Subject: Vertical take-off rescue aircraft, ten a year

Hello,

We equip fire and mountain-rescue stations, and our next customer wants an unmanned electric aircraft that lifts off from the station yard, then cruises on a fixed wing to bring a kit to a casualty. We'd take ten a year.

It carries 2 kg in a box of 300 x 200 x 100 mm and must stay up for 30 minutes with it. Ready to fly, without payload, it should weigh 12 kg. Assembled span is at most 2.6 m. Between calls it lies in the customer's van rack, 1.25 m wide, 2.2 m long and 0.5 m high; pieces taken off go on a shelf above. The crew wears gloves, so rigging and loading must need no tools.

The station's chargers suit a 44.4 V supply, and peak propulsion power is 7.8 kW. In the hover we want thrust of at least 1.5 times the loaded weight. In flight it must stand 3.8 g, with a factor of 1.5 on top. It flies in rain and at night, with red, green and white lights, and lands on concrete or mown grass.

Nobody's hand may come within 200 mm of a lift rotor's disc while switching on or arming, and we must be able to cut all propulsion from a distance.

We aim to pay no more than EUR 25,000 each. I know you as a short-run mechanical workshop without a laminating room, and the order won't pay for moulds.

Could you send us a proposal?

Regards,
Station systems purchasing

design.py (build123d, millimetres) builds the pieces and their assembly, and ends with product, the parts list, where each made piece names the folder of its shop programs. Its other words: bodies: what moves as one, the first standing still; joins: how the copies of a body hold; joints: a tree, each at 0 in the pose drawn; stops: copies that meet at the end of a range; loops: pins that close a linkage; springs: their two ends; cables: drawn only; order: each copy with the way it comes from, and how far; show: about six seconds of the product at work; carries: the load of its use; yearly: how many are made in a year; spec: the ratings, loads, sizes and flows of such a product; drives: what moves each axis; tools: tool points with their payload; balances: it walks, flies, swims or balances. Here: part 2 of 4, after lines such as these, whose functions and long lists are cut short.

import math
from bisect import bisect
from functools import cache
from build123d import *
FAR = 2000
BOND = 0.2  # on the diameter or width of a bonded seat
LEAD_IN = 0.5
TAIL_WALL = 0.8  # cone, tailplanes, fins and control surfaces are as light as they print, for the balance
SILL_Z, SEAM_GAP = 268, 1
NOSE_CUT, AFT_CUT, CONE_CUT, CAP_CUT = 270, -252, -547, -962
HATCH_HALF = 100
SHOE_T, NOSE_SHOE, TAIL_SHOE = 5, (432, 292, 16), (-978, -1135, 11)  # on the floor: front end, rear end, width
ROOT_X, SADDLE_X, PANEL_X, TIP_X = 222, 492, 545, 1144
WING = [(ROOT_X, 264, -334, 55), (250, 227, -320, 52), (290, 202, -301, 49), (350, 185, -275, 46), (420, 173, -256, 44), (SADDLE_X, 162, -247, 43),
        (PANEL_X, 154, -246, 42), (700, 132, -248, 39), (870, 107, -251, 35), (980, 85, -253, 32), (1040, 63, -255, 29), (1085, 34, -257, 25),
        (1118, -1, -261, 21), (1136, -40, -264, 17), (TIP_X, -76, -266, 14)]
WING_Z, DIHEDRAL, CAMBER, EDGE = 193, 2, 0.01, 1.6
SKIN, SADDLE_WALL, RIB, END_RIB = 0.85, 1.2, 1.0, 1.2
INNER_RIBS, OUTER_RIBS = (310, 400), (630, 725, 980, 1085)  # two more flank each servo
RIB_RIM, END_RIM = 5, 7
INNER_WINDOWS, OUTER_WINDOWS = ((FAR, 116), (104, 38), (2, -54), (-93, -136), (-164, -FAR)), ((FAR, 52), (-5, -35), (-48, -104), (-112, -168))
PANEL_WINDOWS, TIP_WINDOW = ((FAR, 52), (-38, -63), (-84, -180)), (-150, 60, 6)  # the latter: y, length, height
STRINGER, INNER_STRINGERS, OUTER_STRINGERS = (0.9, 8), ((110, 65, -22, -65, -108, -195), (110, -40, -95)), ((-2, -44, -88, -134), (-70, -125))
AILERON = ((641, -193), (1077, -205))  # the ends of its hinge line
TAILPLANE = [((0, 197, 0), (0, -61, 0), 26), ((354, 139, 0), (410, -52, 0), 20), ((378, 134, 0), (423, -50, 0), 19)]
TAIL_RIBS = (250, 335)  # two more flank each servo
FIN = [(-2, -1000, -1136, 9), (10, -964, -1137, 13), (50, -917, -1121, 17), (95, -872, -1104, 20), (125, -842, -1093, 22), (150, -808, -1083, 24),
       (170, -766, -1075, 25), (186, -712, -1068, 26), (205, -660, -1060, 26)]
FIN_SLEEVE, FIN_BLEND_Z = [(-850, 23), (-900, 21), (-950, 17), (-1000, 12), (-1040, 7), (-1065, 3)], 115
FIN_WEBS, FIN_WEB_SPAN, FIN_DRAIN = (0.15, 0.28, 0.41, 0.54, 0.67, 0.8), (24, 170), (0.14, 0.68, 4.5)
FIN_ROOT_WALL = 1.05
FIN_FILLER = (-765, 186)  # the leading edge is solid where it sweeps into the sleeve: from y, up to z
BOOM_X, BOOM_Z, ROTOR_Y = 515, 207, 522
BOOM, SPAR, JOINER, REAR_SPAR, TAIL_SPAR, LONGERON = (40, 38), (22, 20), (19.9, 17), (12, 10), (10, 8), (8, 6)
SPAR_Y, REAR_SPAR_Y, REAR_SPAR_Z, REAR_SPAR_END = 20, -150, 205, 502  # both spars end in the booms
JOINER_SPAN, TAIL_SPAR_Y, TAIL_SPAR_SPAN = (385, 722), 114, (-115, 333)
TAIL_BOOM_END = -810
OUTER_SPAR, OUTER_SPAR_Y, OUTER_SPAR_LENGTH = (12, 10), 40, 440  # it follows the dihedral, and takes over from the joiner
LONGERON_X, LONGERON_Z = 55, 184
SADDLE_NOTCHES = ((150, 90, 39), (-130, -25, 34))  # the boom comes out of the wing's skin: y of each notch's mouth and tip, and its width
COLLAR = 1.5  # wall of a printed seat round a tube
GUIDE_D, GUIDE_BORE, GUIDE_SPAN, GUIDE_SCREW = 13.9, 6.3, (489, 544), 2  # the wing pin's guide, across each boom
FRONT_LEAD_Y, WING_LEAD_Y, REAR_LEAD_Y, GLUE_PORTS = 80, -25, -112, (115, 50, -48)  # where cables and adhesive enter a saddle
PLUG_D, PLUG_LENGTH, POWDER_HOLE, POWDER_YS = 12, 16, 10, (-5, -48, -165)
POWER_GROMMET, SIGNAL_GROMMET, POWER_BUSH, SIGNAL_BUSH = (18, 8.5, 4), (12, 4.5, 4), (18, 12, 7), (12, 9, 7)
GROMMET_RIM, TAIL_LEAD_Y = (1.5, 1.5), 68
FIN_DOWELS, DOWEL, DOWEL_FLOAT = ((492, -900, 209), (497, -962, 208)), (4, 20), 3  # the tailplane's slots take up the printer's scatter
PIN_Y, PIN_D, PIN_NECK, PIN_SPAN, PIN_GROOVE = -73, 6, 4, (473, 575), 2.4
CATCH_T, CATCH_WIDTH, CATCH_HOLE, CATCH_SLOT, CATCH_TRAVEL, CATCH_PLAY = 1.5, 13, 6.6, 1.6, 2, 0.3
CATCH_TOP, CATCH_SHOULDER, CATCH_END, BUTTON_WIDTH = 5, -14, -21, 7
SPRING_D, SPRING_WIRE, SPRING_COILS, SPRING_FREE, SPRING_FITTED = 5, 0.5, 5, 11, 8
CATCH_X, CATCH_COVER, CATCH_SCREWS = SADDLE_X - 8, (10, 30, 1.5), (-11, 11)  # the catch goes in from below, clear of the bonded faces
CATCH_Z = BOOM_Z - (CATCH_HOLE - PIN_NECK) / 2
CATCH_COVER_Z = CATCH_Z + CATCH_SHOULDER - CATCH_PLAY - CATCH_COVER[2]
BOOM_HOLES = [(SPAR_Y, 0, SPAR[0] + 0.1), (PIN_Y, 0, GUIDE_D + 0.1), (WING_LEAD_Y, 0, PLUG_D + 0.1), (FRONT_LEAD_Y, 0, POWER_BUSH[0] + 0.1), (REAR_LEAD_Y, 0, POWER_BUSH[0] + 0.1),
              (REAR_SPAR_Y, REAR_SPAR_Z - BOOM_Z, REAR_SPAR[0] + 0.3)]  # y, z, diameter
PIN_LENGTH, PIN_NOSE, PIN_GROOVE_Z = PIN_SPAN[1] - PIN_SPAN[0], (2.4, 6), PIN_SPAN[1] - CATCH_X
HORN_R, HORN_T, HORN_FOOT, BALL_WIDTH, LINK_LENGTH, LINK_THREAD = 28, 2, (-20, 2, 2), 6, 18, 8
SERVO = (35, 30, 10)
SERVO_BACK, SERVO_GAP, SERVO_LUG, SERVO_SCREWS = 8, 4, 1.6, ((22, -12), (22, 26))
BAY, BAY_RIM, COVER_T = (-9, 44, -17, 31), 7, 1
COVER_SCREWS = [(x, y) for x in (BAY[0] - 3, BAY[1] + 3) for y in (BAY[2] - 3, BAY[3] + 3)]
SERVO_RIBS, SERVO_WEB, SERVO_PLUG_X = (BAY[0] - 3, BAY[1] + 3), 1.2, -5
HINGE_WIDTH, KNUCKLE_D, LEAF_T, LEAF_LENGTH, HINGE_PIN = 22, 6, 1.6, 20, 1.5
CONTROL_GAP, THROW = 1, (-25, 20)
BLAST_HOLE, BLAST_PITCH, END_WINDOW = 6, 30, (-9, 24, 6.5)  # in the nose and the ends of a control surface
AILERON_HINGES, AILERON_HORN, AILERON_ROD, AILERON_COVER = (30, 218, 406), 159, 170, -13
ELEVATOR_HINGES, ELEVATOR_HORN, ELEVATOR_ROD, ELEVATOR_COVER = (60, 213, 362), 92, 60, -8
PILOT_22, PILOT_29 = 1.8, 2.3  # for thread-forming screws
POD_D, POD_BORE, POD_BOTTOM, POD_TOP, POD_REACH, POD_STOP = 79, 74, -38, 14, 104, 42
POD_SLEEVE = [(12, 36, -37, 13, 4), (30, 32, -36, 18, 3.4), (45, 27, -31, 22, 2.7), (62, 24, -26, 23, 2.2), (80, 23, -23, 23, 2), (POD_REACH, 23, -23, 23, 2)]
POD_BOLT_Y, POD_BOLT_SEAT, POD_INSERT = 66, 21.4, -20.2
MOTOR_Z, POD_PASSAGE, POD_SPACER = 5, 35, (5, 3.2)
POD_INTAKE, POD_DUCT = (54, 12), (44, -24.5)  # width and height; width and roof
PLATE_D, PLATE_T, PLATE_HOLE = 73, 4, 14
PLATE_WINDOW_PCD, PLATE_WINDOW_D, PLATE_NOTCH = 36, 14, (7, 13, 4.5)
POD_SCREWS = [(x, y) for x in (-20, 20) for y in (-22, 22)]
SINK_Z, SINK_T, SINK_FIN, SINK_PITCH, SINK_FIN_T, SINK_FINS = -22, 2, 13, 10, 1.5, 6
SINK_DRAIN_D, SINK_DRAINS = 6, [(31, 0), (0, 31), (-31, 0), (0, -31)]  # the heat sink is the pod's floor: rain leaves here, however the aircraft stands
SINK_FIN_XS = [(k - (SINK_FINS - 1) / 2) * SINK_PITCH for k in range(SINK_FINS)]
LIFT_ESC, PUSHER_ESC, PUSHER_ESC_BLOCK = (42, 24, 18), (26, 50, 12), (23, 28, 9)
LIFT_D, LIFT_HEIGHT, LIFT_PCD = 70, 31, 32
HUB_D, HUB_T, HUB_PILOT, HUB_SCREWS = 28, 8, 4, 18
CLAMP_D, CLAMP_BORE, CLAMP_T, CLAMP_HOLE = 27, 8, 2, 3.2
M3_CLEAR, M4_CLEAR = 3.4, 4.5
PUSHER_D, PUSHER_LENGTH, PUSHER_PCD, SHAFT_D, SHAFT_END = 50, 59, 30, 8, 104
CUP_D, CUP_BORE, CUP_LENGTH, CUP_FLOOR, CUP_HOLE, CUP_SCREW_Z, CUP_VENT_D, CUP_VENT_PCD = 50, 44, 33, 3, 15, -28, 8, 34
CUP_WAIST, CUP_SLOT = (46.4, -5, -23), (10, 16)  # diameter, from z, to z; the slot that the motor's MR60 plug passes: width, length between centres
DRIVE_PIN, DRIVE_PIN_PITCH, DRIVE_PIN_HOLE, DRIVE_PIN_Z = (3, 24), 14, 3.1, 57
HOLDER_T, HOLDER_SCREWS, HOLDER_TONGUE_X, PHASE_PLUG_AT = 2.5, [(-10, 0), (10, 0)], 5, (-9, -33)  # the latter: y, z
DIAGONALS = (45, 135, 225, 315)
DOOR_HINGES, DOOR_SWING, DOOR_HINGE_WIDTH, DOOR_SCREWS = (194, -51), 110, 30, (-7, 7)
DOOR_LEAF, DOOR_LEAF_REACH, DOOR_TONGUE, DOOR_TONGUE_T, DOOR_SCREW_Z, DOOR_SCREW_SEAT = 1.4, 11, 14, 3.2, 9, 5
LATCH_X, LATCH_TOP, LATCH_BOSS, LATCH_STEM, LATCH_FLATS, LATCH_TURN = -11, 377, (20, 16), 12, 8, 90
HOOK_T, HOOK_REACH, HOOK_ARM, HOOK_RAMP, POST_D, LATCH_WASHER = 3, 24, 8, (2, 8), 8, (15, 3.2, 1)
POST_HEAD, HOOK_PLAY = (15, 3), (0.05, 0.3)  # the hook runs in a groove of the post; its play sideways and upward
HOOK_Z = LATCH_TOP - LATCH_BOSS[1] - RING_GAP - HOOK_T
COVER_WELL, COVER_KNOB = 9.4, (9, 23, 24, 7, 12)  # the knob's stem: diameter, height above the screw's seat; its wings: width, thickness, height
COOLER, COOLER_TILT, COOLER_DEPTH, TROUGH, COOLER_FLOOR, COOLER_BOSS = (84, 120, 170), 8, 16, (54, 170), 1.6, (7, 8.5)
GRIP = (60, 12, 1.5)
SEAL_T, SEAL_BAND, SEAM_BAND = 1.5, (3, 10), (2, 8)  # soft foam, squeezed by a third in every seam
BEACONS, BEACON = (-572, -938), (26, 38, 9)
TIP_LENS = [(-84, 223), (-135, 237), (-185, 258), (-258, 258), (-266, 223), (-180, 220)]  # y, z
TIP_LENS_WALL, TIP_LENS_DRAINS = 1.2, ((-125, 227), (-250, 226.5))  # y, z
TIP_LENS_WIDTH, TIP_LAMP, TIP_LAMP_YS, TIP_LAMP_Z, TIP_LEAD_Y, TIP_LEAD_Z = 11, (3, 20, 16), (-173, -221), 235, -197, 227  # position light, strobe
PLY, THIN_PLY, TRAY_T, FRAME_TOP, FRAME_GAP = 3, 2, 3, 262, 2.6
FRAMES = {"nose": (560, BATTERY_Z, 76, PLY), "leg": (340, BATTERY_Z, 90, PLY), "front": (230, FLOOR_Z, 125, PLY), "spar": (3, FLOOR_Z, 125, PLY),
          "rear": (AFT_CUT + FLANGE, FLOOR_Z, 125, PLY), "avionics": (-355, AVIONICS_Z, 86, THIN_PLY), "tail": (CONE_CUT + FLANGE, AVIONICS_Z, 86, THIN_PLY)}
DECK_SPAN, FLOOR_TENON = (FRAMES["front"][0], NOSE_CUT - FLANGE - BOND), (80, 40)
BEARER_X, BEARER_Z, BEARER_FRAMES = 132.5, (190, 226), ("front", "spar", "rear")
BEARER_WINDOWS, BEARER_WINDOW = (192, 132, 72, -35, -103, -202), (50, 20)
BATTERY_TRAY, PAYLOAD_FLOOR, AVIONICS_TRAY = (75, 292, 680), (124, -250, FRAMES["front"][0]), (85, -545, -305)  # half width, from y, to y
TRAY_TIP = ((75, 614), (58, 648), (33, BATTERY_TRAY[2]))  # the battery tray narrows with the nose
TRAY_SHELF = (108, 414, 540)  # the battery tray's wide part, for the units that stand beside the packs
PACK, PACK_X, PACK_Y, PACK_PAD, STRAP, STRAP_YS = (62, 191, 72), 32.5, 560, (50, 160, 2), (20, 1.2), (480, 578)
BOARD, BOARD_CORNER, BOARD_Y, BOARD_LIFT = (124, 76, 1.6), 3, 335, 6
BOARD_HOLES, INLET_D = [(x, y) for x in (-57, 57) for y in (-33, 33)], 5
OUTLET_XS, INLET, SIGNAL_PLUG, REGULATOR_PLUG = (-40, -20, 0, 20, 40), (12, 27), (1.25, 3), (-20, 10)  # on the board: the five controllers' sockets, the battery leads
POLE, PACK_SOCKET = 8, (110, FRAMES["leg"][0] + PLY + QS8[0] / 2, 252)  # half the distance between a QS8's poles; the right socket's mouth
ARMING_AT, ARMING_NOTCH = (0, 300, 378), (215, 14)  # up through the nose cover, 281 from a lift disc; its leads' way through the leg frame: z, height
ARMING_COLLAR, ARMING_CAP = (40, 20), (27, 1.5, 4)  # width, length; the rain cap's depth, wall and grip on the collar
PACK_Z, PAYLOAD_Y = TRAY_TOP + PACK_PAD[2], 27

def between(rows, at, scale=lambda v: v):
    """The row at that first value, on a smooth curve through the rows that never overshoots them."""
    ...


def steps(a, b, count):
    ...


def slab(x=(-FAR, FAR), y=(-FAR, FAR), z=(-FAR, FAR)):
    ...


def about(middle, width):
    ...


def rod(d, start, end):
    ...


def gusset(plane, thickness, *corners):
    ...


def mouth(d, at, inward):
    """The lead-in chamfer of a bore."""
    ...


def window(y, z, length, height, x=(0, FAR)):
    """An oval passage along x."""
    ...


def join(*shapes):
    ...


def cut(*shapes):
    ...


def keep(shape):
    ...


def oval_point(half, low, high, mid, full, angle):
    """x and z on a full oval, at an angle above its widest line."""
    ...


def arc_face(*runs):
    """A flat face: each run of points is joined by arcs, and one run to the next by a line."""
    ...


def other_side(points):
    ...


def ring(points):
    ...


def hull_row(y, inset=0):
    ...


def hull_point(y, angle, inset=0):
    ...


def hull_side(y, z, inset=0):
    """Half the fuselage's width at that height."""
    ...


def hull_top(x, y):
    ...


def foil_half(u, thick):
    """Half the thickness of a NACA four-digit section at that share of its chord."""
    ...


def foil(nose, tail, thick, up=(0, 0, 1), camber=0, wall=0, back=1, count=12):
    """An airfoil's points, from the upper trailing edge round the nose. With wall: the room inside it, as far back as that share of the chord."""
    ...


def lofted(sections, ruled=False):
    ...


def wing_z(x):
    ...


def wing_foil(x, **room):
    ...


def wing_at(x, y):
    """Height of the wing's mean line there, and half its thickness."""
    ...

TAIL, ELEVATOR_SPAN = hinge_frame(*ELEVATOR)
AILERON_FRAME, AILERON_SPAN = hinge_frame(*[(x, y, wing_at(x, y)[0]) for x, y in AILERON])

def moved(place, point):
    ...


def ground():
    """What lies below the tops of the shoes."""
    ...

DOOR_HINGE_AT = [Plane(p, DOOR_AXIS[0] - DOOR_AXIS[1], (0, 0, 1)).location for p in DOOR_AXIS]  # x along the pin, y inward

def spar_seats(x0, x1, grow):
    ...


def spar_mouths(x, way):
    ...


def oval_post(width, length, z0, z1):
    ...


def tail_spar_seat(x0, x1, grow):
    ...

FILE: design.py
def make_latch_handle():
    """The yellow tab: a pointed foot, a flag to turn it by, and a stem with two flats."""
    shoulder, flats = HOOK_Z + HOOK_T - LATCH_TOP, HOOK_T - 0.3  # the washer draws the hook against the shoulder
    with BuildPart() as p:
        with BuildSketch():
            Ellipse(7, 42)
        extrude(amount=3)
        with BuildSketch(Plane.XZ.rotated((0, 0, -35))) as flag:
            Polygon((-5, 2), (5, 2), (26, 24), (4, 38), (-24, 17), (-5, 6), align=None)
            fillet([v for v in flag.vertices() if v.Y > 11], 4)
        extrude(amount=2, both=True)
        with Locations((0, 0, 3)):
            Cone(5.5, 1.5, 16, align=(Align.CENTER, Align.CENTER, Align.MIN))
        with BuildSketch():
            Circle(LATCH_STEM / 2)
        extrude(amount=shoulder)
        with BuildSketch(Plane.XY.offset(shoulder)):
            Circle(LATCH_STEM / 2)
            Rectangle(LATCH_STEM, LATCH_FLATS, mode=Mode.INTERSECT)
        extrude(amount=-flats)
        cut(rod(PILOT_29, (0, 0, shoulder - flats), (0, 0, shoulder + 8)))
    return p.part


def make_latch_hook():
    """Its ramped finger draws the right door's post in and closes round it"""
    finger, tip = HOOK_REACH + POST_D / 2 + HOOK_PLAY[0], POST_D / 2 + HOOK_ARM
    on_arc = lambda y, out: (math.sqrt(finger ** 2 - y * y) + out, y)
    with BuildSketch() as seat:
        Circle((LATCH_STEM + BOND) / 2)
        Rectangle(2 * LATCH_STEM, LATCH_FLATS + BOND, mode=Mode.INTERSECT)
    with BuildPart() as p:
        with BuildSketch():
            Circle(finger + 5)
            Circle(finger, mode=Mode.SUBTRACT)
            with Locations((finger, 0)):
                Rectangle(20, 2 * tip, mode=Mode.INTERSECT)
            Polygon((0, -tip), on_arc(-tip, HOOK_RAMP[0]), on_arc(HOOK_RAMP[1] - tip, 0), align=None, mode=Mode.SUBTRACT)
            with Locations((0, POST_D / 2)):
                Rectangle(finger, HOOK_ARM, align=(Align.MIN, Align.MIN))
            Circle(tip + 0.5)
            add(seat.sketch, mode=Mode.SUBTRACT)
        extrude(amount=HOOK_T)
    return p.part


def shoe(front, rear, width):
    """A rubber sole of a fin's section."""
    side = [(max(foil_half(u, width), 2), front + (rear - front) * u) for u in (1, 0.7, 0.35, 0.15, 0.03)]
    with BuildPart() as p:
        with BuildSketch():
            add(arc_face([*side, (0, front - 0.03 * (front - rear) + side[-1][0]), *other_side(side)]))
        extrude(amount=SHOE_T)
    return p.part


def make_nose_shoe():
    return shoe(*NOSE_SHOE)


def make_tail_shoe():
    return shoe(*TAIL_SHOE)


def make_cover_knob():
    """Bonded over a cover screw's head, it stands clear of the skin, for a gloved hand"""
    d, reach, width, thick, height = COVER_KNOB
    with BuildPart() as p:
        with BuildSketch(Plane.XY.offset(reach)):
            SlotOverall(width, thick)
        extrude(amount=height)
        join(rod(d, (0, 0, 0.3), (0, 0, reach + 1)))
        cut(rod(5.5, (0, 0, 0), (0, 0, 3)))
    return p.part


def make_arming_cap():
    """It grips the arming socket's collar, with the plug in or out"""
    (wide, long), (depth, wall, _) = ARMING_COLLAR, ARMING_CAP
    with BuildPart() as p:
        join(slab(about(0, wide + 2 * wall), about(0, long + 2 * wall), (0, depth + wall)))
        cut(slab(about(0, wide), about(0, long), (-1, depth)))
    return p.part


def make_grip_plate():
    with BuildPart() as p:
        with BuildSketch():
            RectangleRounded(*GRIP[:2], 2)
        extrude(amount=GRIP[2])
    return p.part


def sill_band(stations, inset):
    return [(hull_side(y, SILL_Z) - inset, y) for y in stations]


def make_nose_seal():
    """Foam on the sill of the nose"""
    outer, inner = (sill_band(steps(NOSE_CUT, 696 - inset, 14), inset + 2) for inset in SEAL_BAND)
    outer, inner = ([*band, (0, y), *other_side(band)] for band, y in ((outer, 709), (inner, 701)))
    with BuildPart() as p:
        with BuildSketch():
            add(arc_face(outer, inner[::-1]))
        extrude(amount=SEAL_T)
    return p.part


def make_door_seal():
    """Foam on the sill under a door; it passes behind the hinges"""
    outer, inner = (sill_band(steps(AFT_CUT + 0.5, NOSE_CUT - 0.1, 10), inset + 1) for inset in SEAL_BAND)
    flat = [Location((at.position.X, at.position.Y), at.orientation.Z) for at in DOOR_HINGE_AT]
    with BuildPart() as p:
        with BuildSketch():
            add(arc_face(outer, inner[::-1]))
            with Locations(*[at * Pos(0, DOOR_LEAF_REACH + 3) for at in flat]):
                Rectangle(DOOR_HINGE_WIDTH + 14, 10)
            with Locations(*flat):
                Rectangle(DOOR_HINGE_WIDTH + 2, 2 * DOOR_LEAF_REACH + 2, mode=Mode.SUBTRACT)
        extrude(amount=SEAL_T)
    return p.part


def seam_seal(line, stations, x=(-FAR, FAR), z=(SILL_Z + SEAL_T, FAR)):
    """Foam for an upright seam, lying flat. line(station, depth) gives its points so far inside the skin"""
    outer, inner = ([line(at, depth) for at in stations] for depth in SEAM_BAND)
    with BuildPart() as p:
        with BuildSketch():
            add(arc_face(outer, inner[::-1]))
            with Locations((x[0], z[0])):
                Rectangle(x[1] - x[0], z[1] - z[0], align=Align.MIN, mode=Mode.INTERSECT)
        extrude(amount=SEAL_T / 2, both=True)
    return p.part


def arch_seal(y):
    return seam_seal(lambda angle, depth: (hull_point(y, angle, depth).X, hull_point(y, angle, depth).Z), steps(6, 92, 8), x=(SEAM_GAP / 2, FAR))


def make_door_front_seal():
    return arch_seal(NOSE_CUT)


def make_door_rear_seal():
    return arch_seal(AFT_CUT)


def make_spine_seal():
    return seam_seal(lambda y, depth: (y, hull_top(0, y) - depth), steps(AFT_CUT + SEAM_GAP, NOSE_CUT - SEAM_GAP, 6))


def make_hatch_side_seal():
    return seam_seal(lambda y, depth: (y, hull_top(HATCH_HALF, y) - depth), steps(CONE_CUT + SEAM_GAP, AFT_CUT - SEAM_GAP / 2, 4))


def make_hatch_rear_seal():
    return seam_seal(lambda x, depth: (x, hull_top(x, CONE_CUT) - depth), steps(SEAM_GAP - HATCH_HALF, HATCH_HALF - SEAM_GAP, 8))


def make_cooler_seal():
    """Between the trough's floor and the heat sink"""
    with BuildPart() as p:
        with BuildSketch():
            Circle(PLATE_D / 2)
            RectangleRounded(PUSHER_ESC[0] + 2, PUSHER_ESC[1] + 2, 2, mode=Mode.SUBTRACT)
            with Locations(*POD_SCREWS):
                Circle((COOLER_BOSS[0] + BOND) / 2, mode=Mode.SUBTRACT)
        extrude(amount=SEAL_T)
    return p.part


def make_beacon_lens():
    width, length, height = BEACON
    with BuildPart() as p:
        for z, share in ((0, 1), (0.35, 0.95), (0.65, 0.78), (0.88, 0.5), (1, 0.16)):
            with BuildSketch(Plane.XY.offset(z * height)):
                Ellipse(share * width / 2, share * length / 2)
        loft()
        cut(rod(15, (0, 0, 0), (0, 0, 4)))
    return p.part


# ---------------------------------------------------------------- frames and trays

def frame(name):
    """A plywood frame, lying flat: x across the fuselage, y up."""
    y, bar, bay, ply = FRAMES[name]
    belly = hull_row(y)[1]
    side = [(min(hull_side(v, z, FRAME_GAP) for v in (y, y + ply)), z) for z in [belly + 3.4 + (FRAME_TOP - belly - 3.4) * t * t for t in steps(0, 1, 14)]]
    with BuildPart() as p:
        with BuildSketch():
            add(arc_face(side, other_side(side)))
            if name == "front":
                with Locations(*[(side * FLOOR_TENON[0], bar + TRAY_T / 2) for side in (-1, 1)]):
                    Rectangle(FLOOR_TENON[1] + BOND, TRAY_T + BOND, mode=Mode.SUBTRACT)
            else:
                with Locations((0, bar)):
                    Rectangle(2 * bay, 100, align=(Align.CENTER, Align.MIN), mode=Mode.SUBTRACT)
            if name == "leg":
                with Locations((0, ARMING_NOTCH[0])):
                    SlotCenterToCenter(2 * (PACK_SOCKET[0] - POLE), ARMING_NOTCH[1], mode=Mode.SUBTRACT)
            if bar - belly > 40:
                with Locations((0, (belly + 15 + bar - 9) / 2)):
                    RectangleRounded(2 * LONGERON_X - 22 if bar - belly > 55 else 60, bar - belly - 24, 8, mode=Mode.SUBTRACT)
            if bar - belly > 55:
                with Locations((-bay * 0.72, bar - 17), (bay * 0.72, bar - 17)):
                    SlotOverall(bay * 0.34, 14, mode=Mode.SUBTRACT)
            if name in BEARER_FRAMES:
                with Locations((-BEARER_X, sum(BEARER_Z) / 2), (BEARER_X, sum(BEARER_Z) / 2)):
                    Rectangle(PLY + BOND, BEARER_Z[1] - BEARER_Z[0] + BOND, mode=Mode.SUBTRACT)
            if name == "avionics":
                with Locations((-bay - 32, bar - 6), (bay + 32, bar - 6)):
                    RectangleRounded(44, 34, 12, mode=Mode.SUBTRACT)
            if AFT_CUT < y < 400:
                with Locations((-LONGERON_X, LONGERON_Z), (LONGERON_X, LONGERON_Z)):
                    Circle((LONGERON[0] + BOND) / 2, mode=Mode.SUBTRACT)
        extrude(amount=ply)
    return p.part


def make_nose_frame():
    return frame("nose")


def make_leg_frame():
    return frame("leg")


def make_front_frame():
    return frame("front")


def make_spar_frame():
    return frame("spar")


def make_rear_frame():
    return frame("rear")


def make_avionics_frame():
    return frame("avionics")


def make_tail_frame():
    return frame("tail")


def make_deck():
    """It closes the gap between the front frame and the nose cover."""
    edge = [(hull_side(y, FRAME_TOP + THIN_PLY, FRAME_GAP), y) for y in DECK_SPAN]
    with BuildPart() as p:
        with BuildSketch():
            Polygon(*edge, *other_side(edge), align=None)
        extrude(amount=THIN_PLY)
    return p.part


def make_spar_bearer():
    """Lying flat: x toward the nose, y up."""
    y0, y1 = FRAMES["rear"][0], FRAMES["front"][0] + PLY
    with BuildPart() as p:
        with BuildSketch():
            with Locations(((y0 + y1) / 2, sum(BEARER_Z) / 2)):
                RectangleRounded(y1 - y0, BEARER_Z[1] - BEARER_Z[0], LEAD_IN)
            with Locations(*[(y, BOOM_Z) for y in BEARER_WINDOWS]):
                SlotOverall(*BEARER_WINDOW, mode=Mode.SUBTRACT)
            for (d, _), y, z in ((SPAR, SPAR_Y, BOOM_Z), (REAR_SPAR, REAR_SPAR_Y, REAR_SPAR_Z)):
                with Locations((y, z)):
                    Circle(d / 2 + BOND, mode=Mode.SUBTRACT)
        extrude(amount=PLY / 2, both=True)
    return p.part


def make_battery_tray():
    (half, y0, _), (wide, back, front) = BATTERY_TRAY, TRAY_SHELF
    edge = [(half, y0), (half, back), (wide, back), (wide, front), (half, front + 14), *TRAY_TIP]
    with BuildPart() as p:
        with BuildSketch() as outline:
            Polygon(*edge, *other_side(edge), align=None)
            fillet(outline.vertices(), 5)
            with Locations(*[(side * (PACK_X + PACK[0] / 2 + 2.5), y) for side in (-1, 1) for y in STRAP_YS]):
                RectangleRounded(5, STRAP[0] + 4, 1, mode=Mode.SUBTRACT)  # the straps go round the tray through these slots
            with Locations(*[(x, BOARD_Y + y) for x, y in BOARD_HOLES]):
                Circle(M3_CLEAR / 2, mode=Mode.SUBTRACT)
            with Locations((0, BOARD_Y)):
                RectangleRounded(BOARD[0] - 30, BOARD[1] - 30, 10, mode=Mode.SUBTRACT)  # air for the board
        extrude(amount=TRAY_T)
    return p.part


def make_payload_floor():
    half, y0, y1 = PAYLOAD_FLOOR
    with BuildPart() as p:
        with BuildSketch():
            with Locations((0, (y0 + y1) / 2)):
                RectangleRounded(2 * half, y1 - y0, 6)
                with GridLocations(104, 118, 2, 4):
                    RectangleRounded(78, 90, 16, mode=Mode.SUBTRACT)
            with Locations(*[(side * FLOOR_TENON[0], y1) for side in (-1, 1)]):
                Rectangle(FLOOR_TENON[1], 2 * PLY)
            with Locations((0, PAYLOAD_Y)):
                with GridLocations(2 * half - 24, 150, 2, 2):
                    SlotOverall(STRAP[0] + 8, 4, rotation=90, mode=Mode.SUBTRACT)  # lashing slots
        extrude(amount=TRAY_T)
    return p.part


def make_avionics_tray():
    half, y0, y1 = AVIONICS_TRAY
    with BuildPart() as p:
        with BuildSketch():
            with Locations((0, (y0 + y1) / 2)):
                RectangleRounded(2 * half, y1 - y0, 6)
            for x, y, length in ((54, y0 + 66, 108), (54, y1 - 62, 100), (-54, y0 + 44, 64)):
                with Locations((x, y)):
                    RectangleRounded(44, length, 10, mode=Mode.SUBTRACT)
        extrude(amount=THIN_PLY)
    return p.part


def make_distribution_board():
    with BuildPart() as p:
        with BuildSketch():
            RectangleRounded(*BOARD[:2], BOARD_CORNER)
            with Locations(*BOARD_HOLES):
                Circle(3.2 / 2, mode=Mode.SUBTRACT)
            with Locations(INLET, (-INLET[0], INLET[1])):
                Circle(INLET_D / 2, mode=Mode.SUBTRACT)
        extrude(amount=BOARD[2])
    return p.part


# ---------------------------------------------------------------- wings and tail

def rib(x, thickness=RIB):
    return slab(x=about(x, thickness))


def rib_windows(x, spans, rim=RIB_RIM, width=RIB + 5):
    """The windows of the wing's rib at x: they follow the skin, so far inside it."""
    lead, trail, _ = between(WING, x)
    out = []
    for front, rear in spans:
        front, rear = min(front, lead - 0.06 * (lead - trail)), max(rear, trail + 0.2 * (lead - trail))
        if front - rear > 20:
            rows = [(y, *wing_at(x, y), full) for y, full in ((front, 0.5), *((y, 1) for y in steps(front - 5, rear + 5, 3)), (rear, 0.5))]
            out.append(gusset(Plane.YZ.offset(x), width, *[(y, z + way * (half - rim) * full) for way in (1, -1) for y, z, half, full in rows[::way]]))
    return out


def stringers(places, x0, x1):
    """Blades along the span, on the upper and the lower skin."""
    thick, depth = STRINGER
    out = []
    for way, ys in zip((1, -1), places):
        for y in ys:
            rows = [(x, *wing_at(x, y)) for x in steps(x0, x1, 4)]
            edge = [(x, z + way * max(half - depth, 0.35 * half)) for x, z, half in rows]
            out.append(gusset(Plane.XZ.offset(-y), thick, *edge, *[(x, z + way * (half + 4)) for x, z, half in rows[::-1]]))
    return out


def spar_web(y, x1=FAR):
    return slab((0, x1), about(y, RIB))


def catch_room():
    """The catch plate's guide and its spring's pocket, both open below, the cover's seat, and the ways for the pin and its guide."""
    spring, (width, length, thick) = CATCH_Z + CATCH_TOP, CATCH_COVER
    return [slab(about(CATCH_X, CATCH_T + 2 * CATCH_PLAY), about(PIN_Y, CATCH_WIDTH + 2 * CATCH_PLAY), (0, spring + CATCH_TRAVEL)),
            rod(SPRING_D + 0.6, (CATCH_X, PIN_Y, 0), (CATCH_X, PIN_Y, spring + SPRING_FITTED)),
            slab(about(CATCH_X, width + 2 * CATCH_PLAY), about(PIN_Y, length + 2 * CATCH_PLAY), (0, CATCH_COVER_Z + thick)),
            *[rod(PILOT_22, (CATCH_X, PIN_Y + y, 0), (CATCH_X, PIN_Y + y, CATCH_COVER_Z + 8)) for y in CATCH_SCREWS],
            rod(GUIDE_BORE, (PIN_SPAN[0] - 12, PIN_Y, BOOM_Z), (SADDLE_X + 1, PIN_Y, BOOM_Z)),
            rod(GUIDE_D + 0.3, (GUIDE_SPAN[0] - 0.3, PIN_Y, BOOM_Z), (SADDLE_X + 1, PIN_Y, BOOM_Z))]


@cache
def make_right_inner_wing():
    stations = [ROOT_X + (SADDLE_X - ROOT_X) * t ** 1.5 for t in steps(0, 1, 9)]
    with BuildPart() as room:
        join(lofted([wing_foil(x, wall=SKIN, back=0.94) for x in stations]))
        keep(slab(x=(ROOT_X + END_RIB, SADDLE_X - END_RIB)))
        for x in INNER_RIBS:
            cut(rib(x).cut(*rib_windows(x, INNER_WINDOWS)))
        cut(spar_web(SPAR_Y), spar_web(REAR_SPAR_Y), *stringers(INNER_STRINGERS, ROOT_X, SADDLE_X))
        for x0, x1 in ((ROOT_X, ROOT_X + 25), (SADDLE_X - 25, SADDLE_X)):
            cut(*spar_seats(x0, x1, BOND + 2 * COLLAR))
        cut(slab((CATCH_X - 5, SADDLE_X), about(PIN_Y, CATCH_WIDTH + 6)), slab((CATCH_X - 7, SADDLE_X), about(PIN_Y, CATCH_COVER[1] + 4), (0, CATCH_COVER_Z + 9)))
    with BuildPart() as p:
        join(lofted([wing_foil(x) for x in stations]))
        cut(room.part)
        cut(*spar_seats(ROOT_X - 1, SADDLE_X + 1, BOND), *rib_windows(ROOT_X, INNER_WINDOWS, END_RIM), *rib_windows(SADDLE_X, INNER_WINDOWS[1:4], RIB_RIM - 1))
        cut(*spar_mouths(ROOT_X, 1))
        for pocket in catch_room():
            cut(pocket)
    return p.part


def make_left_inner_wing():
    return mirror(make_right_inner_wing(), Plane.YZ)


def boom_holes(x0, x1, grow=0):
    """The cross holes of boom and saddle, for a boom whose axis is at x = 0, z = 0. The leads are turned into the boom through their outer holes."""
    return [rod(d + grow, (x0, y, z), (x1, y, z)) for y, z, d in BOOM_HOLES]


@cache
def make_right_saddle():
    """The slice of wing that the boom runs through. It goes on dry; the pin guide and the bushes key it, and adhesive is injected at the ports."""
    on_boom = Pos(BOOM_X, 0, BOOM_Z)
    with BuildPart() as room:
        join(lofted([wing_foil(x, wall=SADDLE_WALL, back=0.88) for x in (SADDLE_X, PANEL_X)], True))
        keep(slab((SADDLE_X + RIB, PANEL_X - SADDLE_WALL), (-FAR, FRONT_LEAD_Y + 60)))
        cut(on_boom * rod(BOOM[0] + BOND + 2 * RIB, (0, -FAR, 0), (0, FAR, 0)), slab(x=(0, BOOM_X + 6)))
        cut(slab(y=about(WING_LEAD_Y, PLUG_D + 4)), slab(y=about(SPAR_Y, SPAR[0] + 6)), slab(y=about(PIN_Y, GUIDE_D + 5)))
    with BuildPart() as p:
        join(lofted([wing_foil(SADDLE_X), wing_foil(PANEL_X)], True))
        join(on_boom * rod(BOOM[0] + BOND + 2 * RIB, *[(0, y, 0) for y, _, _ in SADDLE_NOTCHES]))
        cut(*[on_boom * Pos(0, y, 0) * oval_post(width, 2 * abs(y - tip), -30, 30) for y, tip, width in SADDLE_NOTCHES])
        cut(room.part)
        cut(on_boom * rod(BOOM[0] + BOND, (0, -FAR, 0), (0, FAR, 0)))
        cut(*[on_boom * hole for hole in (*boom_holes(-40, 40, 0.1)[:-1], boom_holes(-40, 0, 0.1)[-1])])
        cut(*[rod(3, (SADDLE_X - 1, y, BOOM_Z), (BOOM_X, y, BOOM_Z)) for y in GLUE_PORTS])
        cut(*[rod(POWDER_HOLE, (PANEL_X - SADDLE_WALL - 1, y, BOOM_Z), (PANEL_X + 1, y, BOOM_Z)) for y in POWDER_YS])
        cut(*spar_mouths(SADDLE_X, 1), mouth(GUIDE_D + BOND, (PANEL_X, PIN_Y, BOOM_Z), (-1, 0, 0)))
    return p.part


def make_left_saddle():
    return mirror(make_right_saddle(), Plane.YZ)


def control_recess(span, nose, grow=0):
    return slab((-grow, span + grow), (-100, nose + CONTROL_GAP + grow), (-50, 50))


def leaf_block(x, way, grow):
    """The slot for a hinge's leaf; with a large grow, the block round it."""
    return slab(about(x, HINGE_WIDTH + grow), (0, way * (LEAF_LENGTH + (grow > BOND) * grow / 2)), about(0, LEAF_T + grow))


def servo_bay(horn, length, cover):
    """A servo's bay: what stays solid, and what is then cut away. Webs tie the servo's posts to each other and to the ribs beside the bay"""
    at = Pos(horn, length, 0)
    x0, x1, y0, y1 = BAY
    rim = ((x0 - BAY_RIM, x1 + BAY_RIM), (y0 - BAY_RIM, y1 + BAY_RIM))
    solid = [slab(*[(a - 1, b + 1) for a, b in rim], (-40, cover + 1.5)), *[rod(5.6, (x, y, -40), (x, y, 40)) for x, y in COVER_SCREWS]]
    posts = [rod(6, (x, y, SERVO_LUG / 2), (x, y, 40)) for x, y in SERVO_SCREWS]
    posts += [slab((SERVO_RIBS[0] - 1.5, SERVO_RIBS[1] + 1.5), about(y, SERVO_WEB), (SERVO_LUG, 40)) for _, y in SERVO_SCREWS]
    posts += [slab(about(SERVO_SCREWS[0][0], SERVO_WEB), [y for _, y in SERVO_SCREWS], (SERVO[2] / 2 + 0.5, 40))]
    away = [slab(*[(a - BOND, b + BOND) for a, b in rim], (-40, cover)), slab((x0, x1), (y0, y1), (-40, cover + 2)),
            *[rod(PILOT_22, (x, y, cover - 1), (x, y, cover + 6.5)) for x, y in COVER_SCREWS], *[rod(PILOT_22, (x, y, 0), (x, y, 6.6)) for x, y in SERVO_SCREWS]]
    return [at * s for s in solid + posts], [at * s for s in away]


AILERON_NOSE = [wing_at(x, y)[1] for x, y in AILERON]
ELEVATOR_NOSE = [foil_half(0.763, TAILPLANE[0][2]), foil_half(0.73, TAILPLANE[1][2])]
OUTER_SPAR_AT = Pos(PANEL_X + 0.5, OUTER_SPAR_Y, wing_at(PANEL_X, OUTER_SPAR_Y)[0]) * Rot(0, 90 - DIHEDRAL, 0)
AILERON_RIBS = [round(moved(AILERON_FRAME, (AILERON_HORN + x, AILERON_ROD, 0)).X) for x in SERVO_RIBS]
ON_EDGE = Rot(45, 0, 0)  # an outer wing lies across the printer's diagonal

@cache
def outer_wing():
    stations = [TIP_X - (TIP_X - PANEL_X) * t ** 2.2 for t in steps(1, 0, 14)]
    solid, away = servo_bay(AILERON_HORN, AILERON_ROD, AILERON_COVER)
    joiner = lambda x0, x1, grow: rod(JOINER[0] + grow, (x0, SPAR_Y, BOOM_Z), (x1, SPAR_Y, BOOM_Z))
    spar = lambda z0, z1, grow: OUTER_SPAR_AT * rod(OUTER_SPAR[0] + grow, (0, 0, z0), (0, 0, z1))
    with BuildPart() as room:
        join(lofted([wing_foil(x, wall=SKIN, back=0.92) for x in stations]))
        keep(slab(x=(PANEL_X + END_RIB, TIP_X - 2 * END_RIB)))
        cut(slab((TIP_X - 12, FAR), (WING[-1][1] - 30, FAR)))  # the tip's nose is solid
        for x in (*OUTER_RIBS, *AILERON_RIBS):
            cut(rib(x, RIB + 3 * (x == OUTER_RIBS[1])).cut(*rib_windows(x, OUTER_WINDOWS)))
        cut(spar_web(OUTER_SPAR_Y, OUTER_RIBS[-2]), *stringers(OUTER_STRINGERS, PANEL_X, OUTER_RIBS[-1]))
        cut(spar(-1, 15, BOND + 2 * COLLAR), spar(OUTER_SPAR_LENGTH - 12, OUTER_SPAR_LENGTH + 3, BOND + 2 * COLLAR))
        cut(joiner(PANEL_X, PANEL_X + 25, BOND + 2 * COLLAR), joiner(JOINER_SPAN[1] - 20, OUTER_RIBS[1], BOND + 2 * COLLAR))
        cut(rod(PIN_D + 6, (PANEL_X, PIN_Y, BOOM_Z), (PIN_SPAN[1] + 2, PIN_Y, BOOM_Z)), rod(PLUG_D + 4, (PANEL_X, WING_LEAD_Y, BOOM_Z), (PANEL_X + 12, WING_LEAD_Y, BOOM_Z)))
        cut(AILERON_FRAME * control_recess(AILERON_SPAN, AILERON_NOSE[0], RIB))
        cut(*[AILERON_FRAME * leaf_block(x, 1, 3) for x in AILERON_HINGES])
        cut(*[AILERON_FRAME * shape for shape in solid])
    with BuildPart() as p:
        join(lofted([wing_foil(x) for x in stations]))
        cut(room.part)
        cut(AILERON_FRAME * control_recess(AILERON_SPAN, AILERON_NOSE[0]))
        cut(*[AILERON_FRAME * leaf_block(x, 1, BOND) for x in AILERON_HINGES])
        cut(*[AILERON_FRAME * shape for shape in away])
        cut(joiner(PANEL_X - 1, JOINER_SPAN[1], BOND), rod(PIN_D + BOND, (PANEL_X - 1, PIN_Y, BOOM_Z), (PIN_SPAN[1], PIN_Y, BOOM_Z)),
            rod(PLUG_D + BOND, (PANEL_X - 1, WING_LEAD_Y, BOOM_Z), (PANEL_X + 20, WING_LEAD_Y, BOOM_Z)), *rib_windows(PANEL_X, PANEL_WINDOWS),
            window(TIP_WINDOW[0], wing_at(TIP_X, TIP_WINDOW[0])[0], *TIP_WINDOW[1:], (TIP_X - 5, TIP_X + 1)),
            rod(4, (TIP_X - 8, TIP_LEAD_Y, TIP_LEAD_Z), (TIP_X + 1, TIP_LEAD_Y, TIP_LEAD_Z)))
        cut(spar(-2, OUTER_SPAR_LENGTH, BOND), OUTER_SPAR_AT * mouth(OUTER_SPAR[0] + BOND, (0, 0, -0.8), (0, 0, 1)))
        cut(mouth(JOINER[0] + BOND, (PANEL_X, SPAR_Y, BOOM_Z), (1, 0, 0)), mouth(PIN_D + BOND, (PANEL_X, PIN_Y, BOOM_Z), (1, 0, 0)))
    return p.part


@cache
def make_right_outer_wing():
    with BuildPart() as p:
        join(ON_EDGE * outer_wing())
    return p.part


def make_left_outer_wing():
    return mirror(make_right_outer_wing(), Plane.YZ)


@cache
def make_right_tip_lens():
    """The upturned clear end of the wing. It is hollow, and drains through the face that is bonded to the wing."""
    (thick, length, height), (y0, z0), wall = TIP_LAMP, (TIP_LENS[4][0], wing_z(TIP_X) + 6), TIP_LENS_WALL
    outlines = [(TIP_X + TIP_LENS_WIDTH * t, [(y0 + (y - y0) * share, z0 + (z - z0) * share) for y, z in TIP_LENS]) for t, share in ((0, 1), (0.6, 0.95), (1, 0.8))]
    seat = lambda grow: slab((TIP_X, TIP_X + thick + 1 + grow), (TIP_LAMP_YS[0] + (length + BOND) / 2 + grow, TIP_LAMP_YS[1] - (length + BOND) / 2 - grow), about(TIP_LAMP_Z, height + BOND + 2 * grow))
    with BuildPart() as room:
        for x, outline in outlines:
            with BuildSketch(Plane.YZ.offset(x)):
                Polygon(*outline, align=None)
                offset(amount=-1.5 * wall, kind=Kind.INTERSECTION)
        loft(ruled=True)
        keep(slab(x=(TIP_X + wall, TIP_X + TIP_LENS_WIDTH - wall)))
        cut(seat(wall), slab((TIP_X, TIP_X + thick + 1 + wall), (TIP_LAMP_YS[0] + length / 2, TIP_LAMP_YS[1] - length / 2), (0, TIP_LAMP_Z)))
    with BuildPart() as p:
        for x, outline in outlines:
            with BuildSketch(Plane.YZ.offset(x)):
                Polygon(*outline, align=None)
        loft(ruled=True)
        cut(room.part)
        cut(seat(0), *[rod(3, (TIP_X - 1, y, z), (TIP_X + 2 * wall, y, z)) for y, z in TIP_LENS_DRAINS])
        cut(slab((TIP_X, TIP_X + thick + 1), about(TIP_LEAD_Y, 12), (TIP_LEAD_Z - 2.5, TIP_LAMP_Z)))  # the way for the lamps' lead
    return p.part


def make_left_tip_lens():
    return mirror(make_right_tip_lens(), Plane.YZ)


def control_section(x, nose, tail, wall=0):
    """A round nose about the hinge line and two straight flanks."""
    back, r = 0.84 if wall else 1, nose - wall
    end = Vector(x, tail.Y * back, tail.Z * back)
    half = Vector(0, 0, nose + (EDGE / 2 - nose) * back - wall)
    top, bottom = Vector(x, -0.1 * r, 0.995 * r), Vector(x, -0.1 * r, -0.995 * r)
    corners = [bottom, end - half, end + half, top]
    return Wire([Edge.make_three_point_arc(top, (x, r, 0), bottom), *(Edge.make_line(a, b) for a, b in zip(corners, corners[1:]))])


def control_surface(span, noses, tails, hinges, horn):
    ends = (CONTROL_GAP, span - CONTROL_GAP)
    shape = lambda wall: Solid.make_loft([control_section(x, nose, tail, wall) for x, nose, tail in zip(ends, noses, tails)], True)
    notch = lambda x, grow: slab(about(x, HINGE_WIDTH + 1 + 2 * grow), (-KNUCKLE_D / 2 - 0.6 - grow, 20))
    horn_slot = lambda grow: slab(about(horn, HORN_T + grow), (HORN_FOOT[0] - grow / 2, HORN_FOOT[1] + grow / 2), (-20, HORN_FOOT[2] + (grow > BOND) * 20))
    with BuildPart() as room:
        join(shape(TAIL_WALL))
        keep(slab(x=(ends[0] + RIB, ends[1] - RIB)))
        cut(*[notch(x, RIB) for x in hinges], horn_slot(3))
        cut(*[leaf_block(x, -1, 2.2) for x in hinges])
    with BuildPart() as p:
        join(shape(0))
        cut(room.part)
        cut(*[notch(x, 0) for x in hinges], horn_slot(BOND), *[window(END_WINDOW[0], 0, *END_WINDOW[1:], about(x, 4)) for x in ends])
        spots = [x for x in range(BLAST_PITCH // 2, int(span) - 8, BLAST_PITCH) if abs(x - horn) > 8 and min(abs(x - at) for at in hinges) > HINGE_WIDTH / 2 + 7]
        cut(*[rod(BLAST_HOLE, (x, 0, 0), (x, 20, 0)) for x in spots])  # the powder is blasted out through these and the ends
        cut(*[leaf_block(x, -1, BOND) for x in hinges])
    return p.part


@cache
def make_right_aileron():
    tails = [moved(AILERON_FRAME.inverse(), (x, between(WING, x)[1], wing_z(x))) for x, _ in AILERON]
    return control_surface(AILERON_SPAN, AILERON_NOSE, tails, AILERON_HINGES, AILERON_HORN)


def make_left_aileron():
    return mirror(make_right_aileron(), Plane.YZ)


@cache
def make_right_elevator():
    return control_surface(ELEVATOR_SPAN, ELEVATOR_NOSE, [Vector(row[1]) for row in TAILPLANE[:2]], ELEVATOR_HINGES, ELEVATOR_HORN)


def make_left_elevator():
    return mirror(make_right_elevator(), Plane.YZ)


def fin_dowels(d, grow=0, play=0):
    """The dowels' seats; with play, slots so much longer each way."""
    seats = [rod(d, (x - DOWEL[1] / 2 - grow, y + dy, z), (x + DOWEL[1] / 2 + grow, y + dy, z)) for x, y, z in FIN_DOWELS for dy in sorted({-play, play})]
    return seats + [slab(about(x, DOWEL[1] + 2 * grow), about(y, 2 * play), about(z, d)) for x, y, z in FIN_DOWELS if play]


@cache
def make_right_tailplane():
    root, tip = TAILPLANE[:2]
    short = [Vector(v) - Vector(2 * END_RIB, 0, 0) for v in tip[:2]]
    solid, away = servo_bay(ELEVATOR_HORN, ELEVATOR_ROD, ELEVATOR_COVER)
    way = lambda x, width=8: window(TAIL_LEAD_Y, 0, 30, 11, about(x, width))
    ways = lambda x: [way(x), window(26, 0, 26, 7, about(x, 8)), *([window(TAIL_SPAR_Y + 30, 0, 32, 11, about(x, 8))] if x < TAIL_RIBS[0] else [])]
    with BuildPart() as room:
        join(lofted([foil(*root, wall=TAIL_WALL, back=0.8), foil(*short, tip[2], wall=TAIL_WALL, back=0.8)], True))
        keep(slab(x=(END_RIB, FAR)))
        for x in (*[ELEVATOR_HORN + x for x in SERVO_RIBS], *TAIL_RIBS):
            cut(rib(x).cut(*ways(x)))
        cut(tail_spar_seat(TAIL_RIBS[-1] - 10, TAIL_RIBS[-1] + COLLAR, BOND + 2 * COLLAR))
        cut(tail_spar_seat(0, 25, BOND + 2 * COLLAR), control_recess(ELEVATOR_SPAN, ELEVATOR_NOSE[0], RIB), *[TAIL.inverse() * s for s in fin_dowels(DOWEL[0] + 4, 2, DOWEL_FLOAT)])
        cut(*[leaf_block(x, 1, 3) for x in ELEVATOR_HINGES])
        cut(*solid)
    with BuildPart() as p:
        join(lofted([foil(*root), foil(*tip)], True))
        cut(room.part)
        cut(Pos(-1, 0, 0) * control_recess(ELEVATOR_SPAN + 1, ELEVATOR_NOSE[0]))
        cut(*[leaf_block(x, 1, BOND) for x in ELEVATOR_HINGES], tail_spar_seat(-1, TAIL_SPAR_SPAN[1] + 2, BOND), *ways(0), way(tip[0][0] + 20, 40))
        cut(*[TAIL.inverse() * s for s in fin_dowels(DOWEL[0] + BOND, 0, DOWEL_FLOAT)])
        cut(mouth(TAIL_SPAR[0] + BOND, (0, TAIL_SPAR_Y, 0), (1, 0, 0)), rod(SIGNAL_GROMMET[0] + 2 * GROMMET_RIM[0] + 1, (-1, TAIL_LEAD_Y, 0), (4, TAIL_LEAD_Y, 0)))
        cut(*away)
    return p.part


def make_left_tailplane():
    return mirror(make_right_tailplane(), Plane.YZ)


def fin_sleeve(wall=0):
    front = -ROTOR_Y - POD_REACH
    rows = [(y, r - wall) for y, r in (FIN_SLEEVE[:-1] if wall else FIN_SLEEVE)]
    curve = Edge.make_spline([Vector(0, y, r) for y, r in rows], [(0, -1, 0), (0, rows[-1][0] - rows[-2][0], rows[-1][1] - rows[-2][1])])
    corners = [(0, *rows[-1]), (0, rows[-1][0], 0), (0, front, 0), (0, front, rows[0][1]), (0, *rows[0])]
    return Pos(BOOM_X, 0, BOOM_Z) * Solid.revolve(Face(Wire([curve, *(Edge.make_line(a, b) for a, b in zip(corners, corners[1:]))])), 360, Axis.Y)


def fin_blade(wall=0):
    """Toward its top the fin swells to the sleeve's width, and its skin thickens."""
    sections = []
    for z in steps(FIN[0][0] + 14 * bool(wall), FIN[-1][0] - bool(wall), 14):
        lead, trail, thick = between(FIN, z)
        t = max(z - FIN_BLEND_Z, 0) / (FIN[-1][0] - FIN_BLEND_Z)
        skin = wall + (FIN_ROOT_WALL - wall) * t if wall else 0
        points = foil((BOOM_X, lead, z), (BOOM_X, trail, z), thick, (1, 0, 0), wall=skin, back=0.92 if wall else 1)
        for k, p in enumerate(points):
            u = min(max((lead - p.Y) / (lead - trail), 0), 1)
            sleeve = between(FIN_SLEEVE[::-1], min(max(p.Y, FIN_SLEEVE[-1][0]), FIN_SLEEVE[0][0]))[0] - 0.8 - skin / 2
            swell = (sleeve * math.sqrt(1 - max(1 - u / 0.45, 0) ** 2) - foil_half(u, thick)) * (1 - u ** 16) * t ** 3 * (4 - 3 * t)
            points[k] = p + Vector(swell * ((k < 12) - (k > 12)), 0, 0)
        sections.append(points)
    return lofted(sections)


def fin_y(z, share):
    lead, trail, _ = between(FIN, z)
    return lead + (trail - lead) * share


def fin_web(share):
    ends = [(fin_y(z, share), z) for z in FIN_WEB_SPAN]
    return gusset(Plane.YZ.offset(BOOM_X), 2 * BOOM[0], *[(y + way * 0.6, z) for way in (1, -1) for y, z in ends[::way]])


@cache
def make_right_fin():
    """Boom sleeve, fin and the tailplane's tip in one."""
    front = -ROTOR_Y - POD_REACH
    along = lambda d, y0, y1: rod(d, (BOOM_X, y0, BOOM_Z), (BOOM_X, y1, BOOM_Z))
    stub = [(Vector(nose) + Vector(dx, 0, 0), Vector(tail) + Vector(dx, 0, 0), thick) for (nose, tail, thick), dx in zip(TAILPLANE[1:], (COLLAR, 0))]
    with BuildPart() as room:
        join(fin_sleeve(TAIL_WALL))
        join(fin_blade(TAIL_WALL))
        join(TAIL * lofted([foil(*row, wall=TAIL_WALL, back=0.8) for row in stub], True))
        cut(slab(y=(front - 14, front + 1)), slab(y=(TAIL_BOOM_END - 1.6, TAIL_BOOM_END + 8), z=(BOOM_Z - 28, FAR)), *fin_dowels(DOWEL[0] + 4, 2))
        cut(*[fin_web(share) for share in FIN_WEBS], slab(y=(FIN_FILLER[0], FAR), z=(0, FIN_FILLER[1])))
    with BuildPart() as p:
        join(fin_sleeve())
        join(fin_blade())
        join(TAIL * lofted([foil(*row) for row in TAILPLANE[1:]], True))
        cut(room.part)
        cut(along(BOOM[0] + BOND, front + 1, TAIL_BOOM_END), ground(), *fin_dowels(DOWEL[0] + BOND))
        cut(along(30, TAIL_BOOM_END + 1, TAIL_BOOM_END - 3), mouth(BOOM[0] + BOND, (BOOM_X, front, BOOM_Z), (0, -1, 0)))
        cut(slab(about(BOOM_X, FIN_DRAIN[2]), [fin_y(FIN[1][0], share) for share in FIN_DRAIN[:2]], (-10, FIN[1][0] + 4)))  # the powder leaves here, under the shoe
    return p.part


def make_left_fin():
    return mirror(make_right_fin(), Plane.YZ)


# ---------------------------------------------------------------- booms, catch and linkage

def tube(size, length):
    with BuildPart() as p:
        with BuildSketch():
            Circle(size[0] / 2)
            Circle(size[1] / 2, mode=Mode.SUBTRACT)
        extrude(amount=length)
    return p.part


def turned(*profile):
    """A piece turned about z, from its (radius, z) corners."""
    with BuildPart() as p:
        with BuildSketch(Plane.XZ):
            Polygon(*profile, align=None)
        revolve(axis=Axis.Z)
    return p.part


def pod_bolt_hole(y):
    return rod(3.2, (0, y, -30), (0, y, 30))


def make_boom():
    with BuildPart() as p:
        join(Pos(0, ROTOR_Y - POD_STOP, 0) * Rot(90, 0, 0) * tube(BOOM, 2 * (ROTOR_Y - POD_STOP)))
        cut(*boom_holes(-30, 30), rod(GUIDE_SCREW + 0.4, (0, PIN_Y, 0), (0, PIN_Y, 30)), *[pod_bolt_hole(way * (ROTOR_Y - POD_BOLT_Y)) for way in (-1, 1)])
    return p.part


def make_tail_boom():
    with BuildPart() as p:
        join(Pos(0, -ROTOR_Y - POD_STOP, 0) * Rot(90, 0, 0) * tube(BOOM, -TAIL_BOOM_END - ROTOR_Y - POD_STOP))
        cut(pod_bolt_hole(-ROTOR_Y - POD_BOLT_Y))
    return p.part


def make_pin_guide():
    """It crosses saddle and boom and takes the wing pin; z runs outboard from the boom's axis, its screw enters along x"""
    (z0, z1), r, bore = (x - BOOM_X for x in GUIDE_SPAN), GUIDE_D / 2, GUIDE_BORE / 2
    with BuildPart() as p:
        join(turned((bore, z0), (r - LEAD_IN, z0), (r, z0 + LEAD_IN), (r, z1), (bore + 2 * LEAD_IN, z1), (bore, z1 - 2 * LEAD_IN)))
        cut(rod(GUIDE_SCREW, (0, 0, 0), (r + 1, 0, 0)))
    return p.part


def make_wing_pin():
    """z runs from its bonded end to its nose"""
    r, (z0, z1) = PIN_D / 2, about(PIN_GROOVE_Z, PIN_GROOVE)
    return turned((0, 0), (r - LEAD_IN, 0), (r, LEAD_IN), (r, z0), (PIN_NECK / 2, z0), (PIN_NECK / 2, z1), (r, z1),
                  (r, PIN_LENGTH - PIN_NOSE[1]), (PIN_NOSE[0] / 2, PIN_LENGTH), (0, PIN_LENGTH))


def make_catch_plate():
    """Its hole's upper edge lies in the pin's groove until the button is pressed; the hole is long, so that its lower edge never does"""
    with BuildPart() as p:
        with BuildSketch():
            with Locations((0, (CATCH_TOP + CATCH_SHOULDER) / 2)):
                RectangleRounded(CATCH_WIDTH, CATCH_TOP - CATCH_SHOULDER, 1)
            with Locations((0, CATCH_END / 2)):
                SlotOverall(-CATCH_END, BUTTON_WIDTH, rotation=90)
            with Locations((0, CATCH_TOP)):
                SlotOverall(9, 3, rotation=90)
            with Locations((0, -CATCH_SLOT / 2)):
                SlotCenterToCenter(CATCH_SLOT, CATCH_HOLE, rotation=90, mode=Mode.SUBTRACT)
        extrude(amount=CATCH_T / 2, both=True)
    return p.part


def make_catch_cover():
    """It keeps plate and spring in the wing, and guides the button"""
    with BuildPart() as p:
        with BuildSketch():
            RectangleRounded(*CATCH_COVER[:2], 1)
            Rectangle(CATCH_T + 2 * CATCH_PLAY, BUTTON_WIDTH + 2 * CATCH_PLAY, mode=Mode.SUBTRACT)
            with Locations(*[(0, y) for y in CATCH_SCREWS]):
                Circle(1.2, mode=Mode.SUBTRACT)
        extrude(amount=CATCH_COVER[2])
    return p.part


def make_catch_spring():
    return tube((SPRING_D, SPRING_D - 2 * SPRING_WIRE), SPRING_FITTED)


def make_horn():
    """x forward, y up, the hinge line at the origin."""
    back, front, top = HORN_FOOT
    with BuildPart() as p:
        with BuildSketch():
            Polygon((back, top), (back, -6), (-3.4, -HORN_R - 2), (3.8, -HORN_R + 1), (front, -9), (front, top), align=None)
            with Locations((0, -HORN_R)):
                Circle(4)
                Circle(1, mode=Mode.SUBTRACT)
            with Locations((-7, -12)):
                Circle(3, mode=Mode.SUBTRACT)
        extrude(amount=HORN_T / 2, both=True)
    return p.part


def make_servo_cover():
    x0, x1, y0, y1 = BAY
    with BuildPart() as p:
        with BuildSketch():
            with Locations(((x0 + x1) / 2, (y0 + y1) / 2)):
                RectangleRounded(x1 - x0 + 2 * BAY_RIM, y1 - y0 + 2 * BAY_RIM, 2)
            with Locations(*COVER_SCREWS):
                Circle(1.2, mode=Mode.SUBTRACT)
            SlotOverall(28, 5, rotation=90, mode=Mode.SUBTRACT)
        extrude(amount=COVER_T / 2, both=True)
    return p.part


# ---------------------------------------------------------------- lift pods and pusher

def pod(ways):
    """A cup for motor and controller, with a boom sleeve toward each of those ways along y."""
    with BuildPart() as p:
        with BuildSketch(Plane.XY.offset(POD_BOTTOM)):
            Circle(POD_D / 2)
        extrude(amount=POD_TOP - POD_BOTTOM)
        fillet(p.edges().filter_by(GeomType.CIRCLE), 1.2)
        for way in ways:
            rows = [(y, *between(POD_SLEEVE, y)) for y in steps(POD_SLEEVE[0][0], POD_REACH, 9)]
            outlines = [[oval_point(half, low, high, 0, full, a) for a in range(-90, 270, 15)] for _, half, low, high, full in rows]
            join(Solid.make_loft([ring([Vector(x, way * row[0], z) for x, z in points]) for row, points in zip(rows, outlines)]))
        # Seats for the motor plate above and the heat sink below, and the controller's room between them
        cut(rod(POD_BORE, (0, 0, MOTOR_Z - PLATE_T), (0, 0, 40)), rod(POD_BORE, (0, 0, SINK_Z), (0, 0, -50)))
        cut(rod(POD_BORE - 4, (0, 0, -50), (0, 0, MOTOR_Z)).cut(*[rod(12, (1.05 * x, 1.05 * y, -60), (1.05 * x, 1.05 * y, 20)) for x, y in POD_SCREWS]))
        cut(*[rod(POD_SPACER[0] + BOND, (x, y, -50), (x, y, MOTOR_Z)) for x, y in POD_SCREWS])  # the screws clamp metal spacers, not the nylon
        for way in ways:
            y = way * POD_BOLT_Y
            cut(rod(BOOM[0] + BOND, (0, way * POD_STOP, 0), (0, way * FAR, 0)), rod(POD_PASSAGE, (0, way * 30, 0), (0, way * POD_REACH, 0)))
            cut(mouth(BOOM[0] + BOND, (0, way * POD_REACH, 0), (0, -way, 0)), rod(M3_CLEAR, (0, y, 0), (0, y, 30)), rod(4, (0, y, 0), (0, y, -40)))
            cut(rod(6.2, (0, y, POD_BOLT_SEAT), (0, y, 30)))
            with BuildSketch(Plane.XZ):  # a duct under the sleeve, so that the fins' channels are open at both ends
                with Locations((0, POD_DUCT[1] - 15)):
                    RectangleRounded(POD_DUCT[0], 30, 4)
            extrude(amount=-way * POD_REACH, mode=Mode.SUBTRACT)
        if len(ways) == 1:  # the air intake
            with BuildSketch(Plane.XZ.offset(-10)):
                with Locations((0, SINK_Z - 7)):
                    RectangleRounded(*POD_INTAKE, 4)
            extrude(amount=-POD_D, mode=Mode.SUBTRACT)
    return p.part


def make_front_pod():
    return pod((-1,))


def make_rear_pod():
    return pod((-1, 1))


def on_circle(d, angles):
    return [(d / 2 * math.cos(math.radians(a)), d / 2 * math.sin(math.radians(a))) for a in angles]


def make_motor_plate():
    with BuildPart() as p:
        with BuildSketch():
            Circle(PLATE_D / 2)
            Circle(PLATE_HOLE / 2, mode=Mode.SUBTRACT)
            with PolarLocations(PLATE_WINDOW_PCD / 2, 4):
                Circle(PLATE_WINDOW_D / 2, mode=Mode.SUBTRACT)
            with Locations((PLATE_NOTCH[0], PLATE_D / 2)):
                RectangleRounded(PLATE_NOTCH[1], 2 * PLATE_NOTCH[2], 2, mode=Mode.SUBTRACT)
            with Locations(*on_circle(LIFT_PCD, DIAGONALS)):
                Circle(M3_CLEAR / 2, mode=Mode.SUBTRACT)
            with Locations(*POD_SCREWS):
                Circle(3 / 2, mode=Mode.SUBTRACT)
        extrude(amount=PLATE_T)
    return p.part


def make_heat_sink():
    """The controller's face at z = 0, the fins upward."""
    with BuildPart() as p:
        with BuildSketch():
            Circle(PLATE_D / 2)
            with Locations(*POD_SCREWS):
                Circle(M3_CLEAR / 2, mode=Mode.SUBTRACT)
            with Locations(*SINK_DRAINS):
                Circle(SINK_DRAIN_D / 2, mode=Mode.SUBTRACT)
        extrude(amount=SINK_T)
        with BuildSketch(Plane.XY.offset(SINK_T)):
            with Locations(*[(x, 0) for x in SINK_FIN_XS]):
                Rectangle(SINK_FIN_T, PLATE_D)
            Circle(PLATE_D / 2, mode=Mode.INTERSECT)
        extrude(amount=SINK_FIN)
    return p.part


def make_propeller_clamp():
    with BuildPart() as p:
        with BuildSketch():
            Circle(CLAMP_D / 2)
            Circle(CLAMP_BORE / 2, mode=Mode.SUBTRACT)
            with PolarLocations(HUB_SCREWS / 2, 2):
                Circle(CLAMP_HOLE / 2, mode=Mode.SUBTRACT)
        extrude(amount=CLAMP_T)
    return p.part


CUP_VENT_AT, DRIVE_PIN_AT = on_circle(CUP_VENT_PCD, (0, 90, 180)), on_circle(DRIVE_PIN_PITCH, (0, 180))


def drive_pin_holes(z0, z1):
    return [rod(DRIVE_PIN_HOLE, (x, y, z0), (x, y, z1)) for x, y in DRIVE_PIN_AT]


def make_pusher_cup():
    """The firewall, open for the motor's plug and its air; the motor's face at z = 0"""
    r, (waist, z0, z1), (width, length) = CUP_D / 2, CUP_WAIST, CUP_SLOT
    with BuildPart() as p:
        join(turned((CUP_HOLE / 2, 0), (CUP_HOLE / 2, -CUP_FLOOR), (CUP_BORE / 2, -CUP_FLOOR), (CUP_BORE / 2, -CUP_LENGTH), (r - LEAD_IN, -CUP_LENGTH), (r, LEAD_IN - CUP_LENGTH),
                    (r, z1), (waist / 2, z1), (waist / 2, z0), (r, z0), (r, 0)))
        with BuildSketch():
            with Locations((0, -length / 2)):
                SlotCenterToCenter(length, width, rotation=90)
            with Locations(*HOLDER_SCREWS):
                Circle(2 / 2)
        extrude(amount=-CUP_FLOOR, mode=Mode.SUBTRACT)
        cut(*[rod(M4_CLEAR, (x, y, -5), (x, y, 1)) for x, y in on_circle(PUSHER_PCD, DIAGONALS)], *[rod(CUP_VENT_D, (x, y, -5), (x, y, 1)) for x, y in CUP_VENT_AT])
        cut(*[rod(3, (x / 2, y / 2, CUP_SCREW_Z), (x, y, CUP_SCREW_Z)) for x, y in on_circle(CUP_D + 2, DIAGONALS)])
    return p.part
